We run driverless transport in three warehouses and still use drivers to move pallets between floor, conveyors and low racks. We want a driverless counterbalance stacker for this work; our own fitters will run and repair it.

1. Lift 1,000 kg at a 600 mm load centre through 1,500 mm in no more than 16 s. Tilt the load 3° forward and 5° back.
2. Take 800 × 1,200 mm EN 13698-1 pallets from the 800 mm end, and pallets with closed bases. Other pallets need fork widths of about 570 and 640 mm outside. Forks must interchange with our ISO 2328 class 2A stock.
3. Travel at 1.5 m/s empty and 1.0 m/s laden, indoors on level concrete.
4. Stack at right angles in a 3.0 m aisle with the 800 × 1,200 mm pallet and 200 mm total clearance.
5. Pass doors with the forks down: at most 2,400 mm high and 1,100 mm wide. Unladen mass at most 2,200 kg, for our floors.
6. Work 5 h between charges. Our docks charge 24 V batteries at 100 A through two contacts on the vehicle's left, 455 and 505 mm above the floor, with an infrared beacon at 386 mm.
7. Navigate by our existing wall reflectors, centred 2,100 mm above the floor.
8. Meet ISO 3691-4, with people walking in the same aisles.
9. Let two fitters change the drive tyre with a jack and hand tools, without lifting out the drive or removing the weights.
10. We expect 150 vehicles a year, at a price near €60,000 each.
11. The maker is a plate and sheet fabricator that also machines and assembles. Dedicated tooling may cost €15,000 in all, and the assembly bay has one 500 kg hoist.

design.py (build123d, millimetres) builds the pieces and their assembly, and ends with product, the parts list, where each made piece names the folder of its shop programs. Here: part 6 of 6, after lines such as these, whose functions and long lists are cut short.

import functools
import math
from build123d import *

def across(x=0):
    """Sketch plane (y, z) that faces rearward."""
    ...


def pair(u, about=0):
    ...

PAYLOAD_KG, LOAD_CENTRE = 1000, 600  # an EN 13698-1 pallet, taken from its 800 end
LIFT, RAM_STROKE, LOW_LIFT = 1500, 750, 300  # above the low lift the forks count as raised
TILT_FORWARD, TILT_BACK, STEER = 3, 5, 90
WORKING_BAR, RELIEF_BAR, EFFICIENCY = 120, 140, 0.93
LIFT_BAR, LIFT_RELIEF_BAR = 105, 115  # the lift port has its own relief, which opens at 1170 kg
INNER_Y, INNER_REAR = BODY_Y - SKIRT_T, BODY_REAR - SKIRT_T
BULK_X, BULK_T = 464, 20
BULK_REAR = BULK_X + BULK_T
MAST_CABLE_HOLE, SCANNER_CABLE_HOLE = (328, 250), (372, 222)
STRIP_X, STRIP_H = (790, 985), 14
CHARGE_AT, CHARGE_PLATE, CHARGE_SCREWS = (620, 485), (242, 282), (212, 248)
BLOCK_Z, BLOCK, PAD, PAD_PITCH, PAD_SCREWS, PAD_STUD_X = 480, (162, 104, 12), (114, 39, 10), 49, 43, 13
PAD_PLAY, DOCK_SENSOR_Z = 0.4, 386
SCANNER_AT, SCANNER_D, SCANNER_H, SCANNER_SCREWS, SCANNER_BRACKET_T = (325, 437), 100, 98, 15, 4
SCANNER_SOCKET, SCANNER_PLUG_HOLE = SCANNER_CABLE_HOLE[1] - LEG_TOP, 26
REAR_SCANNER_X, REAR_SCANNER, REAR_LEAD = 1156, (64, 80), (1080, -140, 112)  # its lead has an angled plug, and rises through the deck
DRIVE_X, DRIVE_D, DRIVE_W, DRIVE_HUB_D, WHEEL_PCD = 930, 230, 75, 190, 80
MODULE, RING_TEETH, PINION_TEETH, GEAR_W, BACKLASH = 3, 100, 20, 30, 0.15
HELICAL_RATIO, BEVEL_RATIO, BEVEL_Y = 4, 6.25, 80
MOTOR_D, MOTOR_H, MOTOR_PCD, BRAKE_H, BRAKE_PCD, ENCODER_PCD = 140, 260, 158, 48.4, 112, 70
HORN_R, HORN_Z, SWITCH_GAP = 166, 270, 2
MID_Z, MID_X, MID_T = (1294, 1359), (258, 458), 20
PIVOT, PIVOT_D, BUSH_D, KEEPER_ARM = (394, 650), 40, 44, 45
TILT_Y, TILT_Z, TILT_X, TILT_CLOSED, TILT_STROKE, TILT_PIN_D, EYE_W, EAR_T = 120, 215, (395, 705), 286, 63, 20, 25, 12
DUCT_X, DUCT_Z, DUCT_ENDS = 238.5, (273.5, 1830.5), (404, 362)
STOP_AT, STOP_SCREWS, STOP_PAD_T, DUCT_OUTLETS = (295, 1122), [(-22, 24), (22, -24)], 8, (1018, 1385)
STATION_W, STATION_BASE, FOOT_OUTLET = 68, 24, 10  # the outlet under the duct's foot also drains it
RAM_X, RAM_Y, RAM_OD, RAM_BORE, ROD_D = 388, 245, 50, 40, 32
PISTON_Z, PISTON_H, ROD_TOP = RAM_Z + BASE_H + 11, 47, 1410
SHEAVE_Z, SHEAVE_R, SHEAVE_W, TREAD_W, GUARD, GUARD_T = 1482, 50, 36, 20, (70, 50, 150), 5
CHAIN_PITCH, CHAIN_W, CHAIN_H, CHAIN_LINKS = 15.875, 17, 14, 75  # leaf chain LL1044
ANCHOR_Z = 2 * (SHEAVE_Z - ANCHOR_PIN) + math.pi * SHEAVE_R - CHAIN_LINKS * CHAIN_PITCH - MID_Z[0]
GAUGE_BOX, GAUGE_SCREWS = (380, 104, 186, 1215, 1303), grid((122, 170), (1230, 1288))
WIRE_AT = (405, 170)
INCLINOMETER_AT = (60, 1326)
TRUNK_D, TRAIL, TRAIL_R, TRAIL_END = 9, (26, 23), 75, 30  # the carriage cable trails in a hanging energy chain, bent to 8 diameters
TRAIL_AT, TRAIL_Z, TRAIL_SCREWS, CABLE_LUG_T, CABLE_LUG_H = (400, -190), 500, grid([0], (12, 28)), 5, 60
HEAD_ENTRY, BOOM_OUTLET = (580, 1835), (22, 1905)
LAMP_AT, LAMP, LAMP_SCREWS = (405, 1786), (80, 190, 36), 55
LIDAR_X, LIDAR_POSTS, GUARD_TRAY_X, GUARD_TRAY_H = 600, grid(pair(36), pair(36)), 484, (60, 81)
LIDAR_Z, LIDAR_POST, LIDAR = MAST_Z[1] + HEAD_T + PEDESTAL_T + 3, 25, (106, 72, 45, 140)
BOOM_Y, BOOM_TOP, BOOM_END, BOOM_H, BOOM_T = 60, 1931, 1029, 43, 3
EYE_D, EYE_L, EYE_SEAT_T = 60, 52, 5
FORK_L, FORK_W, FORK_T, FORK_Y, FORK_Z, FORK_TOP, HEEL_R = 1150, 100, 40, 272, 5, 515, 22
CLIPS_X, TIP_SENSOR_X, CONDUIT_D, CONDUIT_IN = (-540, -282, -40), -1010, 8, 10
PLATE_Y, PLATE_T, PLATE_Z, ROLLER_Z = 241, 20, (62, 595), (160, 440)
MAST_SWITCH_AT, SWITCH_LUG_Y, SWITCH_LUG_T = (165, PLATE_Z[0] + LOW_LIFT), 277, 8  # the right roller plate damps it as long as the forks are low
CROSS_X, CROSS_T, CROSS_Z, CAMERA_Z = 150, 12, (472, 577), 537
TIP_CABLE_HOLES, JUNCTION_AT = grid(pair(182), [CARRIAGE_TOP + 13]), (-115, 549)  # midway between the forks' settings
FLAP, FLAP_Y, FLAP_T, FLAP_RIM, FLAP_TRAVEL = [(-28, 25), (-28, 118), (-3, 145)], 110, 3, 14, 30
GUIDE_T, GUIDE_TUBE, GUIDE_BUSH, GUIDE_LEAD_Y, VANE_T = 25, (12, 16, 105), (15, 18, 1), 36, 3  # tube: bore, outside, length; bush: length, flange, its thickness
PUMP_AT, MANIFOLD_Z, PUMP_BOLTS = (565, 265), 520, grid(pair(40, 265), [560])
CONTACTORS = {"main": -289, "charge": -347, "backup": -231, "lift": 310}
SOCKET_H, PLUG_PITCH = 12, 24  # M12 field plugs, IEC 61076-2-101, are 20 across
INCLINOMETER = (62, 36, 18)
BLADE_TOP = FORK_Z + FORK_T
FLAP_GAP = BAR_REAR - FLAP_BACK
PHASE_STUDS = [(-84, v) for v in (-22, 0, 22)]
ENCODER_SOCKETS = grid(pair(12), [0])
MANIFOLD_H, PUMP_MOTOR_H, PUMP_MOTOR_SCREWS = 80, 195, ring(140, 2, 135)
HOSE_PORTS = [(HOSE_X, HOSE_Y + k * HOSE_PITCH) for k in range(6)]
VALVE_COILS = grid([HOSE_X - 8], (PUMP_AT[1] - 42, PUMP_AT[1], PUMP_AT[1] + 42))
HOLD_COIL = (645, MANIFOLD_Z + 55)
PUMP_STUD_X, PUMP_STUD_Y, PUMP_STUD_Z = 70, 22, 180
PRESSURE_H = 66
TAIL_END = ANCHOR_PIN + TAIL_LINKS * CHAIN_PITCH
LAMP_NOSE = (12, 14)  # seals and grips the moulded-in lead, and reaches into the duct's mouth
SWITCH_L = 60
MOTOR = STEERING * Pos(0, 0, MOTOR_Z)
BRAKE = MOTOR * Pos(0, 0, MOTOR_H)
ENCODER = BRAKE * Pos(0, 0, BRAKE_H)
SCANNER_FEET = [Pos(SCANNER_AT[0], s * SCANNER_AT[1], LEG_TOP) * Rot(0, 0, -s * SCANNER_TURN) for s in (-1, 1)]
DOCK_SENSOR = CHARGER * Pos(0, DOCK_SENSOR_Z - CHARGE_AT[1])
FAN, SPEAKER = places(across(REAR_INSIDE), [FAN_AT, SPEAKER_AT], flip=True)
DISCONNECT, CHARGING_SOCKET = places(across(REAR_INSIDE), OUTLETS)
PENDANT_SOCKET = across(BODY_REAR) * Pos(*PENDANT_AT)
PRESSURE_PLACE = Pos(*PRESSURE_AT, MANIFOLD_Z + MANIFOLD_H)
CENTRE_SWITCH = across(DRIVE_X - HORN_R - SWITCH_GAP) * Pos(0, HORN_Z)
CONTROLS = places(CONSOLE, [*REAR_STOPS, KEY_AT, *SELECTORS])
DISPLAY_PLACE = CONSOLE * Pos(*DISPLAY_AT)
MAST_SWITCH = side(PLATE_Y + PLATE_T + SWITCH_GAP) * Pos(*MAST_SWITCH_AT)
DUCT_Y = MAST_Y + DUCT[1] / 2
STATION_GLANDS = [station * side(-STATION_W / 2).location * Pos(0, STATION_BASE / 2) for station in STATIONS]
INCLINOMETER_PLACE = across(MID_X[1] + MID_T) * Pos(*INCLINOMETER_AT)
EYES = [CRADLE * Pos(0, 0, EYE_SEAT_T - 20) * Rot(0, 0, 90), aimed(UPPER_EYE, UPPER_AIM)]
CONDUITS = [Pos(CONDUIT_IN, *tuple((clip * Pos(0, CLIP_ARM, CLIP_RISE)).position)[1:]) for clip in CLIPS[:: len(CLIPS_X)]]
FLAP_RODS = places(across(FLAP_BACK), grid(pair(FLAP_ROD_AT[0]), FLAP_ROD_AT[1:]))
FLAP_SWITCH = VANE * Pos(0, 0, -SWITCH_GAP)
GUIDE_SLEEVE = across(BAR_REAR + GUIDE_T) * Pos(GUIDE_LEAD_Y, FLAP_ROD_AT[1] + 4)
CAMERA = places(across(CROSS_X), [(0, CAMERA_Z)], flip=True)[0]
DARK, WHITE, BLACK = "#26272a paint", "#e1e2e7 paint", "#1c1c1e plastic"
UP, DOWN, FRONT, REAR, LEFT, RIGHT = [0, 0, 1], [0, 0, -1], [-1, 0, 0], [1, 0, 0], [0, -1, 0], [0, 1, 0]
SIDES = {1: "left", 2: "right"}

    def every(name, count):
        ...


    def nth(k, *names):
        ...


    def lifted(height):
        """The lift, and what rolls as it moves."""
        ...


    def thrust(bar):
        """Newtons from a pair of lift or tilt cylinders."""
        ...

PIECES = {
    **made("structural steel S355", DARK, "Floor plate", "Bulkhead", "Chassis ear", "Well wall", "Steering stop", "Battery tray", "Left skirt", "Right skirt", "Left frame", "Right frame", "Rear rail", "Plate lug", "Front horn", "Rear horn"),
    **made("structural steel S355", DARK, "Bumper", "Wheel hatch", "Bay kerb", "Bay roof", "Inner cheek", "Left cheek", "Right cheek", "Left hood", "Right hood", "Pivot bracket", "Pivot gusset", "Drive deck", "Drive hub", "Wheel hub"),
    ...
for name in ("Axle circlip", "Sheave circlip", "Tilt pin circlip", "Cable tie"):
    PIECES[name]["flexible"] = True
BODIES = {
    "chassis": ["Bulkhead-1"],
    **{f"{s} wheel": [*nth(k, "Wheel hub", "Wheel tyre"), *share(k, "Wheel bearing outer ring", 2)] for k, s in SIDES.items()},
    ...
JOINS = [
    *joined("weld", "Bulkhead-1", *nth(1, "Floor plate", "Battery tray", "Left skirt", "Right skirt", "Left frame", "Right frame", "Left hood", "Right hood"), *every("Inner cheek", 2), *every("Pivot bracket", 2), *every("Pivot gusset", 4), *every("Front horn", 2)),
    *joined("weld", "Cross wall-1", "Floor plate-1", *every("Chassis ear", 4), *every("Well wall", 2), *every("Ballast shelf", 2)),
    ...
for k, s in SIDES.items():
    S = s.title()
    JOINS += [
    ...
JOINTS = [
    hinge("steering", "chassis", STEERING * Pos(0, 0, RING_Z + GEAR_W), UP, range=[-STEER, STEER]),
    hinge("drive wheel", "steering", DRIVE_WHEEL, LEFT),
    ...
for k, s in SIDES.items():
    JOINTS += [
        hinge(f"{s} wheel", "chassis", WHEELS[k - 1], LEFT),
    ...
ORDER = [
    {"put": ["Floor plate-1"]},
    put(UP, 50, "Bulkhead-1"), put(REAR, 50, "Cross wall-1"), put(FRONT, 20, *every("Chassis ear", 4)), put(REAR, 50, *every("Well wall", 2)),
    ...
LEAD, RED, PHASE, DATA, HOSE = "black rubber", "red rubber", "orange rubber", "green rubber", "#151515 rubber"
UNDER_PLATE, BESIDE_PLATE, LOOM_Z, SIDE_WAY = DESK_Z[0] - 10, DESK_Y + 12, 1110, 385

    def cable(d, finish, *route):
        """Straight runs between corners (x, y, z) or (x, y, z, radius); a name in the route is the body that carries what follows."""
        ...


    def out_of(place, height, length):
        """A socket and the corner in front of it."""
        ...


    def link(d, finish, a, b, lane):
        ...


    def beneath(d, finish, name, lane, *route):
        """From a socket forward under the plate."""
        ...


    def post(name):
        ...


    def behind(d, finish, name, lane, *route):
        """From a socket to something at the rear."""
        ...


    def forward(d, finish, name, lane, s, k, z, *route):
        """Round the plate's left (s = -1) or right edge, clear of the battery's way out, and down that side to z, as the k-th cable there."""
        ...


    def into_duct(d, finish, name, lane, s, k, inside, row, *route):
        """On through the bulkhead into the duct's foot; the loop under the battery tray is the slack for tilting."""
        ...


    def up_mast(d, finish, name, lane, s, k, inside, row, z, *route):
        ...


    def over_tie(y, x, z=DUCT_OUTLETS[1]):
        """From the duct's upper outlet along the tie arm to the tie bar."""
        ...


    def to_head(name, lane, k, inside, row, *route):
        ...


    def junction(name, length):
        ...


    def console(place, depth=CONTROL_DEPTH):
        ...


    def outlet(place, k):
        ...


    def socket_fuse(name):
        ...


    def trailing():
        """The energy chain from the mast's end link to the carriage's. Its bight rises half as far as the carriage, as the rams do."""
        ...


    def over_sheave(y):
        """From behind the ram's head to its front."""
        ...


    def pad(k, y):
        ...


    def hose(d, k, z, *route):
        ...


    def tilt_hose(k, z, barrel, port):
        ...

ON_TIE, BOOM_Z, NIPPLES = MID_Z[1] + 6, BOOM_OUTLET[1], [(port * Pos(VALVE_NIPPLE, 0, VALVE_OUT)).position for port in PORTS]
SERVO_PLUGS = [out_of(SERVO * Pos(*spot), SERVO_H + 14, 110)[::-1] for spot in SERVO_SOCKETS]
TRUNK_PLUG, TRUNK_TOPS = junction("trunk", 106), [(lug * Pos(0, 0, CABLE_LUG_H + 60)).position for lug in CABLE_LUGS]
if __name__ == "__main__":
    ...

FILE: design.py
    # Rails
    #   Power, 24 V, 250 A: battery, disconnect, main fuse, main and backup contactor in series, 35 mm2 to the traction and pump controllers and to
    #   the branch fuse block. From that, 80 A on 25 mm2 to the steering drive, and 5 A on 1.5 mm2 to the board, which precharges the drives through
    #   10 ohms (2.6 A) before the contactors shut. The vehicle controller caps the sum of the three drives at the battery's 300 A peak.
    #   Charge, 29 V, 100 A: upper pad, charge contactor, 125 A fuse, main fuse; lower pad to battery minus. The charging socket lies on the
    #   battery's side of the disconnect, behind a 125 A fuse of its own: it reaches a flat battery, and leaves a locked-off truck dead.
    #   Control, 24 V, 16 A: control fuse, key relay on the distribution board, a fuse for each branch, and a lead to each rail module and to the logic
    #   of each drive. With the key off, nothing draws current.
    #   Isolated, 24 V, 4 A: converter, navigation computer and touch panel. Lidar, obstacle sensors and camera are fed by the Ethernet switch.
    # Motors
    #   Traction, 200 A peak: traction controller, three 25 mm2 phases and an encoder lead. Brake, 1.3 A: a safe output of the safety controller.
    #   Steering, 60 A peak: servo drive, motor lead and encoder lead.
    #   Pump, 150 A peak: pump controller, two 35 mm2 leads, with the lift contactor in the plus lead. Lowering and tilt valves, 1.2 A each: the same
    #   controller. Hold valve, 0.8 A, in series with the lowering valve: a safe output.
    # Stops, category 3, PL d of ISO 3691-4
    #   Inputs of the safety controller, two channels each: four stop buttons, three scanners, wheel speed, steering angle with the centre switch, lift
    #   pressure, mast switch, mode key, the pendant's enabling switch and stop, and the charging socket's lid. It also reads the reset (on release),
    #   the brake's release switch, the hold valve's position and the mirror contacts of all four contactors, and starts only if all report off.
    #   Safe outputs, eleven: four contactor coils, precharge relay, brake, two torque-off lines, the pump controller's two enables, hold valve.
    #   A scanner stops the truck on its motor, then takes off torque, brake supply, both enables, lift contactor and hold valve. A stop button or an
    #   overspeed takes all these off at once and drops the main and backup contactors, and nothing starts again before a reset.
    #   Lifting and tilting need the motor enable and the lift contactor, which go off above 108 bar (1100 kg); the forks can still be lowered.
    #   Lowering needs the valve enable and the hold valve, which shuts below 8 bar (forks set down, chains slack); the forks can still be lifted.
    #   The charge contactor shuts only at standstill, with torque off and the dock seen. The truck drives only with that contactor open, the socket's
    #   lid shut and the brake's hand release home.
    #   Safe speeds, with a scanner field for each: 1.5 m/s empty, 1.0 m/s laden with the forks trailing, 0.3 m/s with the forks raised, laden with
    #   them leading, or on the pendant. The forks count as low only while the mast switch is damped, and it must change over when the height sensor
    #   passes 300. With the load's centre up to 625 out, the brake stops these speeds in 0.65, 0.45 and 0.12 m.
    # Other inputs and outputs
    #   Vehicle controller: battery board, CAN to the three drives, height sensor, inclinometer, the pendant's joystick.
    #   It lets the truck set off only when the inclinometer reads upright, and tilts the mast only at standstill. On the move the reading doesn't
    #   count, since pulling away and braking disturb it.
    #   Signal module: lamp, light bars, fan, speaker, docking sensor. Carriage trunk, of chain cable, to the junction box: camera, flap switch, tip sensors.
    # Leads in ducts and conduits are pulled in bare and end in field plugs, or in the glands of the stop stations; the lamp's is pulled down from the lamp.
    CABLES = [
        cable(11, RED, *post("plus")[::-1], (850, post("plus")[0].Y, UNDER_PLATE), *outlet(DISCONNECT, 1)),
        behind(11, RED, "fuse: in", 786, *outlet(DISCONNECT, 0)),
        link(11, RED, "fuse: out", "main: in", 810),
        link(11, RED, "main: out", "backup: in", 822),
        link(11, RED, "backup: out", "traction: plus", 810),
        link(11, RED, "backup: out", "pump: plus", 834),
        link(11, RED, "backup: out", "branches: in", 810),
        link(9, RED, "branches: steering", "steering: plus", 822),
        beneath(11, LEAD, "traction: minus", 804, *post("minus")),
        link(11, LEAD, "traction: minus", "pump: minus", 798),
        link(9, LEAD, "pump: minus", "steering: minus", 804),
        beneath(11, RED, "charge: in", 810, (CHARGE_AT[0] + PAD_STUD_X, -395, UNDER_PLATE), *pad(1, -395)),
        link(11, RED, "charge: out", "charge fuse: in", 822),
        link(11, RED, "charge fuse: out", "fuse: out", 786),
        cable(11, LEAD, *post("charge minus")[::-1], (CHARGE_AT[0] + PAD_STUD_X, -355, UNDER_PLATE), *pad(0, -355)),
        cable(11, RED, *socket_fuse("in"), *outlet(DISCONNECT, 1)),
        cable(9, RED, *socket_fuse("out"), *outlet(CHARGING_SOCKET, 0)),
        behind(4, LEAD, "safety: pilot", 816, *outlet(CHARGING_SOCKET, 2)),
        behind(9, LEAD, "pump: minus", 860, *outlet(CHARGING_SOCKET, 1)),
        link(6, RED, "fuse: control", "board: supply", 804),
        beneath(6, LEAD, "board: supply", 816, *post("control minus")),
        *[behind(9, PHASE, f"traction: {phase}", DRIVE_X + 14 * (k - 1), (DRIVE_X + 14 * (k - 1), v, 775), "steering", *out_of(MOTOR * Pos(u, v), MOTOR_H - 16, 95)[::-1]) for k, (phase, (u, v)) in enumerate(zip("uvw", PHASE_STUDS))],
        behind(5, LEAD, "safety: brake", DRIVE_X + 35, (DRIVE_X + 35, 0, 790), "steering", (DRIVE_X + 88, 0, 720), *out_of(BRAKE * Pos(0, 0, 32) * Rot(0, 90, 0), 64, 24)[::-1]),
        *[
            behind(5, DATA, name, DRIVE_X + 25, (DRIVE_X + 25, -u, 775), "steering", *out_of(ENCODER * Pos(u, v), 40, 18)[::-1])
            for name, (u, v) in zip(("traction: encoder", "safety: speed"), ENCODER_SOCKETS)
        ],
        behind(8, PHASE, "steering: motor", 786, *SERVO_PLUGS[0]),
        behind(6, DATA, "steering: encoder", 792, *SERVO_PLUGS[1]),
        behind(5, DATA, "safety: angle", 804, *SERVO_PLUGS[2]),
        beneath(5, DATA, "safety: pressure", 822, (700, 180, UNDER_PLATE), (540, 180, UNDER_PLATE), *out_of(PRESSURE_PLACE, PRESSURE_H, UNDER_PLATE - PRESSURE_PLACE.position.Z - PRESSURE_H)[::-1]),
        link(11, RED, "pump: motor plus", "lift: out", 822),
        *[beneath(11, finish, name, 810, (PUMP_AT[0] + PUMP_STUD_X, y, UNDER_PLATE)) for finish, name, y in zip((RED, LEAD), ("lift: in", "pump: motor minus"), pair(PUMP_STUD_Y, PUMP_AT[1]))],
        beneath(4, LEAD, "safety: hold valve", 846, (710, 350, UNDER_PLATE), (HOLD_COIL[0], 370, UNDER_PLATE), (HOLD_COIL[0], 370, HOLD_COIL[1] + 18)),
        *[beneath(4, LEAD, "pump: valves", 798, (710, y - 18, UNDER_PLATE), (x, y, UNDER_PLATE), (x, y, MANIFOLD_Z + MANIFOLD_H + 60)) for x, y in VALVE_COILS],
        link(6, LEAD, "board: converter", "converter: in", 834),
        link(6, LEAD, "converter: out", "computer: supply", 786),
        link(5, LEAD, "board: safety", "safety: supply", 816),
        link(5, LEAD, "board: vehicle", "vehicle: supply", 858),
        link(5, LEAD, "board: network", "radio: supply", 858),
        link(5, LEAD, "board: network", "network: supply", 864),
        link(5, LEAD, "board: vehicle", "signals: supply", 876),
        link(5, DATA, "vehicle: bus", "signals: bus", 798),
        link(5, LEAD, "board: relay", "safety: relay", 804),
        link(4, RED, "board: precharge", "branches: precharge", 798),
        *[link(4, LEAD, "board: drives", f"{name}: logic", lane) for name, lane in (("traction", 840), ("steering", 846), ("pump", 852))],
        *[link(4, LEAD, f"safety: {name} {lead}", f"{name}: {lead}", lane) for name in CONTACTORS for lead, lane in (("coil", 798), ("mirror", 792))],
        *[link(4, LEAD, f"safety: {name} off", f"{name}: torque off", lane) for name, lane in (("traction", 798), ("steering", 804))],
        link(5, LEAD, "safety: pump enables", "pump: enables", 810),
        link(5, DATA, "vehicle: bus", "safety: bus", 816),
        link(5, DATA, "safety: bus", "traction: bus in", 792),
        link(5, DATA, "traction: bus out", "steering: bus in", 786),
        link(5, DATA, "steering: bus out", "pump: bus in", 786),
        beneath(5, DATA, "vehicle: battery", 852, *post("data")),
        link(5, DATA, "network: vehicle", "vehicle: network", 792),
        link(5, DATA, "network: radio", "radio: network", 792),
        link(5, DATA, "network: safety", "safety: network", 846),
        link(5, DATA, "network: computer", "computer: network", 816),
        behind(5, LEAD, "safety: left stop", 786, *console(CONTROLS[0])),
        behind(5, LEAD, "safety: right stop", 828, *console(CONTROLS[1])),
        behind(4, LEAD, "board: key", 786, *console(CONTROLS[2])),
        behind(5, LEAD, "safety: mode", 798, *console(CONTROLS[3])),
        behind(4, LEAD, "safety: reset", 810, *console(CONTROLS[4])),
        *[behind(5, finish, f"{unit}: pendant", 828, *console(PENDANT_SOCKET)) for finish, unit in ((LEAD, "safety"), (DATA, "vehicle"))],
        behind(6, DATA, "computer: display", 798, *console(DISPLAY_PLACE, 16)),
        behind(4, LEAD, "signals: fan", 792, *out_of(FAN * Pos(0, 0, 19) * Rot(90, 0, 0), 60, 20)[::-1]),
        behind(4, LEAD, "signals: speaker", 792, *out_of(SPEAKER, 36, 25)[::-1]),
        behind(5, DATA, "safety: rear scanner", 804, (*REAR_LEAD[:2], 760), REAR_LEAD, *out_of(Pos(REAR_SCANNER_X, 0, REAR_LEAD[2]) * Rot(0, -90, 0), REAR_SCANNER[0] / 2 + SOCKET_H, 16)[::-1]),
        beneath(4, LEAD, "safety: centre", 828, (715, 30, UNDER_PLATE), (715, 30, HORN_Z - 32), (680, 0, HORN_Z - 32), *out_of(CENTRE_SWITCH, -SWITCH_L, -22)[::-1]),
        forward(4, LEAD, "signals: dock", 804, -1, 7, DOCK_SENSOR_Z + 60, *out_of(DOCK_SENSOR, -25, -35)[::-1]),

        *[forward(4, LEAD, f"signals: {s} strip", lane, sign, 8, 310, (670, sign * 425, 293), (STRIP_X[0] - 10, sign * 425, 293), (STRIP_X[0] + 15, sign * INNER_Y, 293)) for s, sign, lane in zip(SIDES.values(), (-1, 1), (882, 792))],
        *[
            forward(6, DATA, f"safety: {s} scanner", lane, sign, 0, z, (BULK_REAR + 14, sign * y, z), (BULK_X - 25, sign * y, z), *out_of(foot * across().location * Pos(0, SCANNER_SOCKET), SCANNER_D / 2 + SOCKET_H, 52)[::-1])
            for s, sign, lane, foot, (y, z) in zip(SIDES.values(), (-1, 1), (798, 870), SCANNER_FEET, [SCANNER_CABLE_HOLE] * 2)
        ],
        *[
            up_mast(5, LEAD, f"safety: {s} station", lane, sign, 1, 4, 2.6, z, (DUCT_X + 30, sign * (DUCT_Y + 2.6), z), *out_of(gland, -10, gland.position.Z + 10 - z)[::-1])
            for s, sign, lane, gland, z in zip(SIDES.values(), (-1, 1), (792, 798), STATION_GLANDS, DUCT_OUTLETS[:1] * 2)
        ],
        up_mast(6, LEAD, "signals: lamp", 864, -1, 2, -11, 0, DUCT_Z[1] + 11, (275, -DUCT_Y, DUCT_Z[1] + 11), (320, -DUCT_Y, DUCT_Z[1]), (LAMP_AT[0] - LAMP[0] / 2 - LAMP_NOSE[1], -DUCT_Y, DUCT_Z[1])),
        into_duct(5, LEAD, "safety: height", 840, 1, 7, FOOT_OUTLET, 0, (DUCT_X + FOOT_OUTLET, DUCT_Y, 225), (MAST_SWITCH_AT[0], 348, 225), *out_of(MAST_SWITCH, -SWITCH_L, -25)[::-1]),
        up_mast(
            TRUNK_D, LEAD, "network: carriage", 906, -1, 3, -3, 0, DUCT_OUTLETS[1] + 2, *over_tie(-DUCT_Y, MID_X[1] + 10), (MID_X[1] + 10, -125, ON_TIE),
            (TRAIL_AT[0], -125, TRUNK_TOPS[0].Z), TRUNK_TOPS[0], *trailing(), TRUNK_TOPS[1], (TRUNK_PLUG[1].X, TRUNK_PLUG[1].Y, TRUNK_TOPS[1].Z), *TRUNK_PLUG[::-1],
        ),
        up_mast(5, DATA, "vehicle: height", 804, 1, 2, 4, -2.6, DUCT_OUTLETS[1], *over_tie(DUCT_Y - 2.6, MID_X[1] + 6), (MID_X[1] + 6, 140, ON_TIE), (420, 140, ON_TIE), (420, 140, GAUGE_BOX[4] - 6)),
        up_mast(5, DATA, "vehicle: tilt", 810, 1, 3, -3, 2.6, DUCT_OUTLETS[1], *over_tie(DUCT_Y + 2.6, MID_X[1] + 14), (MID_X[1] + 14, 120, ON_TIE), (530, INCLINOMETER_AT[0], ON_TIE), *out_of(INCLINOMETER_PLACE, INCLINOMETER[2] + SOCKET_H, 22)[::-1]),
        to_head("network: lidar", 804, 4, -11, 3.5, (LIDAR_X, 0, 1880), (LIDAR_X, 0, LIDAR_Z + LIDAR_POST - 12)),
        to_head("network: upper eye", 798, 5, -11, -3.5, (625, 6, BOOM_Z), (700, 6, BOOM_Z), (950, *BOOM_OUTLET), (BOOM_END + 20, *BOOM_OUTLET), (EYES[1] * Pos(0, 20, 0)).position),
        to_head("network: lower eye", 798, 6, -3.5, -3.5, (615, -6, BOOM_Z), (900, -6, BOOM_Z), *out_of(EYES[0] * Pos(0, 0, 14) * Rot(90, 0, 0), EYE_D / 2, 22)[::-1]),
        cable(5, DATA, "carriage", *out_of(CAMERA, -CROSS_T - 6, -56), *junction("camera", 20)[::-1]),
        cable(
            4, LEAD, "carriage", *out_of(FLAP_SWITCH, -SWITCH_L, -20), *[(GUIDE_SLEEVE * Pos(0, 0, z)).position for z in (-60, 14)],
            (104, GUIDE_LEAD_Y, 84), (104, 15 - PLATE_Y, 84), (104, 15 - PLATE_Y, 400), junction("flap", 48)[1] - Vector(0, 0, 120), *junction("flap", 48)[::-1],
        ),
        *[  # the bight behind the top bar lets the fork slide to every notch
            cable(
                4, LEAD, "carriage", (TIP_SENSOR_X + 18, y, z), (x, y, z, HEEL_R + CONDUIT_IN), (x, y, w), (92, y, w), (92, y, w - 55), (125, v, w - 55), (125, v, w),
                (185, v, w), (*tuple(junction(f"{s} tip", 56)[1])[:2], w), *junction(f"{s} tip", 56)[::-1],
            )
            for s, (x, y, z), (v, w) in zip(SIDES.values(), (place.position for place in CONDUITS), TIP_CABLE_HOLES)
        ],
        tilt_hose(0, 145, 1, 0),
        tilt_hose(1, 140, 1, 1),
        tilt_hose(2, 120, 0, 0),
        tilt_hose(3, 100, 0, 1),
        hose(12, 4, 255, (585, HOSE_PORTS[4][1], 255), (585, NIPPLES[0].Y, 255), (510, NIPPLES[0].Y, 190), "mast", NIPPLES[0] + Vector(25, 0, 0), NIPPLES[0]),
        hose(12, 5, 200, (580, NIPPLES[1].Y, 230), (510, NIPPLES[1].Y, 190), "mast", NIPPLES[1] + Vector(25, 0, 0), NIPPLES[1]),
        cable(TRAIL[1], BLACK, "mast", *trailing()),
        *[
            cable(CHAIN_H, "blackened steel", "mast", (RAM_X + SHEAVE_R, y, MID_Z[0] + TAIL_END), f"{s} ram", *over_sheave(y), "carriage", (RAM_X - SHEAVE_R, y, ANCHOR_Z + TAIL_END))
            for s, y in zip(SIDES.values(), pair(RAM_Y))
        ],
        cable(1, "steel", "mast", (*WIRE_AT, GAUGE_BOX[4] + 8), "right ram", (*WIRE_AT, ROD_TOP - 14)),
    ]

    lift_force, tilt_arm = round(thrust(LIFT_BAR) * RAM_STROKE / LIFT), (PIVOT[1] - TILT_Z) / 1000
    product = {
        "name": "Driverless counterbalance stacker, 1000 kg",
        "yearly": 150,
        "pieces": PIECES,
        "bodies": BODIES,
        "joins": JOINS,
        "joints": JOINTS,
        "stops": [
            *[{"joint": f"{s} ram", "at": 0, "between": nth(k, "Piston washer", "Ram base")} for k, s in SIDES.items()],
            *[{"joint": f"{s} ram", "at": RAM_STROKE, "between": nth(k, "Stop tube", "Ram gland")} for k, s in SIDES.items()],
            {"joint": "flap", "at": 0, "between": ["Flap vane-1", "Guide bush-3"]},
            {"joint": "flap", "at": FLAP_TRAVEL, "between": ["Pallet flap-1", "Guide bush-1"]},
        ],
        "loops": [{"between": [f"{s} tilt rod", "mast"], "at": [TILT_X[0], y, TILT_Z], "axis": RIGHT} for s, y in zip(SIDES.values(), pair(TILT_Y))],
        "couples": [
            {"follows": "steering pinion", "drive": "steering", "ratio": -RING_TEETH / PINION_TEETH, "between": ["Steering pinion-1", "Steering ring gear-1"]},
            {"follows": "steering rotor", "drive": "steering pinion", "ratio": 40, "between": ["Reducer sun-1", "Reducer output-1"], "unit": True},
            {"follows": "layshaft", "drive": "drive wheel", "ratio": BEVEL_RATIO, "between": ["Gearbox layshaft-1", "Gearbox output-1"], "unit": True},
            {"follows": "traction rotor", "drive": "layshaft", "ratio": -HELICAL_RATIO, "between": ["Gearbox pinion-1", "Gearbox layshaft-1"], "unit": True},
            *[{"follows": f"{s} ram", "drive": "lift", "ratio": RAM_STROKE / LIFT, "cable": True} for s in SIDES.values()],  # the rams drive and the carriage follows
        ],
        "springs": [{"copy": f"Flap spring-{k}", "from": ["flap", list(rod.position)], "to": ["carriage", list((rod * Pos(0, 0, FLAP_GAP)).position)]} for k, rod in enumerate(FLAP_RODS, 1)],
        "rolls": {
            "along": FRONT,
            "wheels": [["drive wheel", "Drive tyre-1"], *[[f"{s} wheel", f"Wheel tyre-{k}"] for k, s in SIDES.items()], *[[f"{s} castor wheel", f"Castor wheel-{k}"] for k, s in SIDES.items()]],
        },
        "drives": [
            {"joint": "drive wheel", "by": ["Traction stator-1", "Traction rotor-1"], "rated": 115, "peak": 310, "speed": 750, "brake": True},
            {"joint": "steering", "by": ["Steering stator-1", "Steering rotor-1"], "rated": 200, "peak": 250, "speed": 90},
            {"joint": "lift", "by": ["Ram barrel-1", "Ram rod-1"], "rated": lift_force, "peak": round(thrust(LIFT_RELIEF_BAR) * RAM_STROKE / LIFT), "speed": 110},
            {"joint": "tilt", "by": ["Tilt barrel-1", "Tilt rod-1"], "rated": round(thrust(WORKING_BAR) * tilt_arm), "peak": round(thrust(RELIEF_BAR) * tilt_arm), "speed": 2},
        ],
        "tools": [{"on": "Fork-1", "at": [-LOAD_CENTRE, 0, BLADE_TOP], "payload_kg": PAYLOAD_KG}],
        "carries": [{"on": every("Fork", 2), "newtons": PAYLOAD_KG * 9.81}],
        "cables": CABLES,
        "order": ORDER,
        "show": [
            {"move": {**lifted(60), "roll": 700}, "seconds": 1.2},
            {"move": {"flap": FLAP_TRAVEL, "roll": 750}, "seconds": 0.3},
            {"move": {**lifted(250), "tilt": TILT_BACK}, "seconds": 0.8},
            {"move": {"tilt": 0}, "seconds": 0.4},  # the truck drives only with its mast upright
            {"move": {"roll": 0}, "seconds": 1},
            {"move": {"steering": 60}, "seconds": 0.5},
            {"move": {**lifted(LIFT), "steering": 0}, "seconds": 1.6},
            {"move": {**lifted(0), "flap": 0}, "seconds": 1.4},
        ],
        "spec": {
            "grams": 1900000,
            "size": [2340, 980, 2145],
            "volts": 24,
            "watts": 4300,  # all motors at once; a working cycle draws a sixth of it
            "run_hours": 5,
            "work": [{"drive": "lift", "by": "fluid", "out": "lift", "travel": LIFT, "newtons": PAYLOAD_KG * 9.81, "rated": lift_force}],
            "loads": [{"in": "Ram barrel-1", "bar": RELIEF_BAR}],
        },
    }
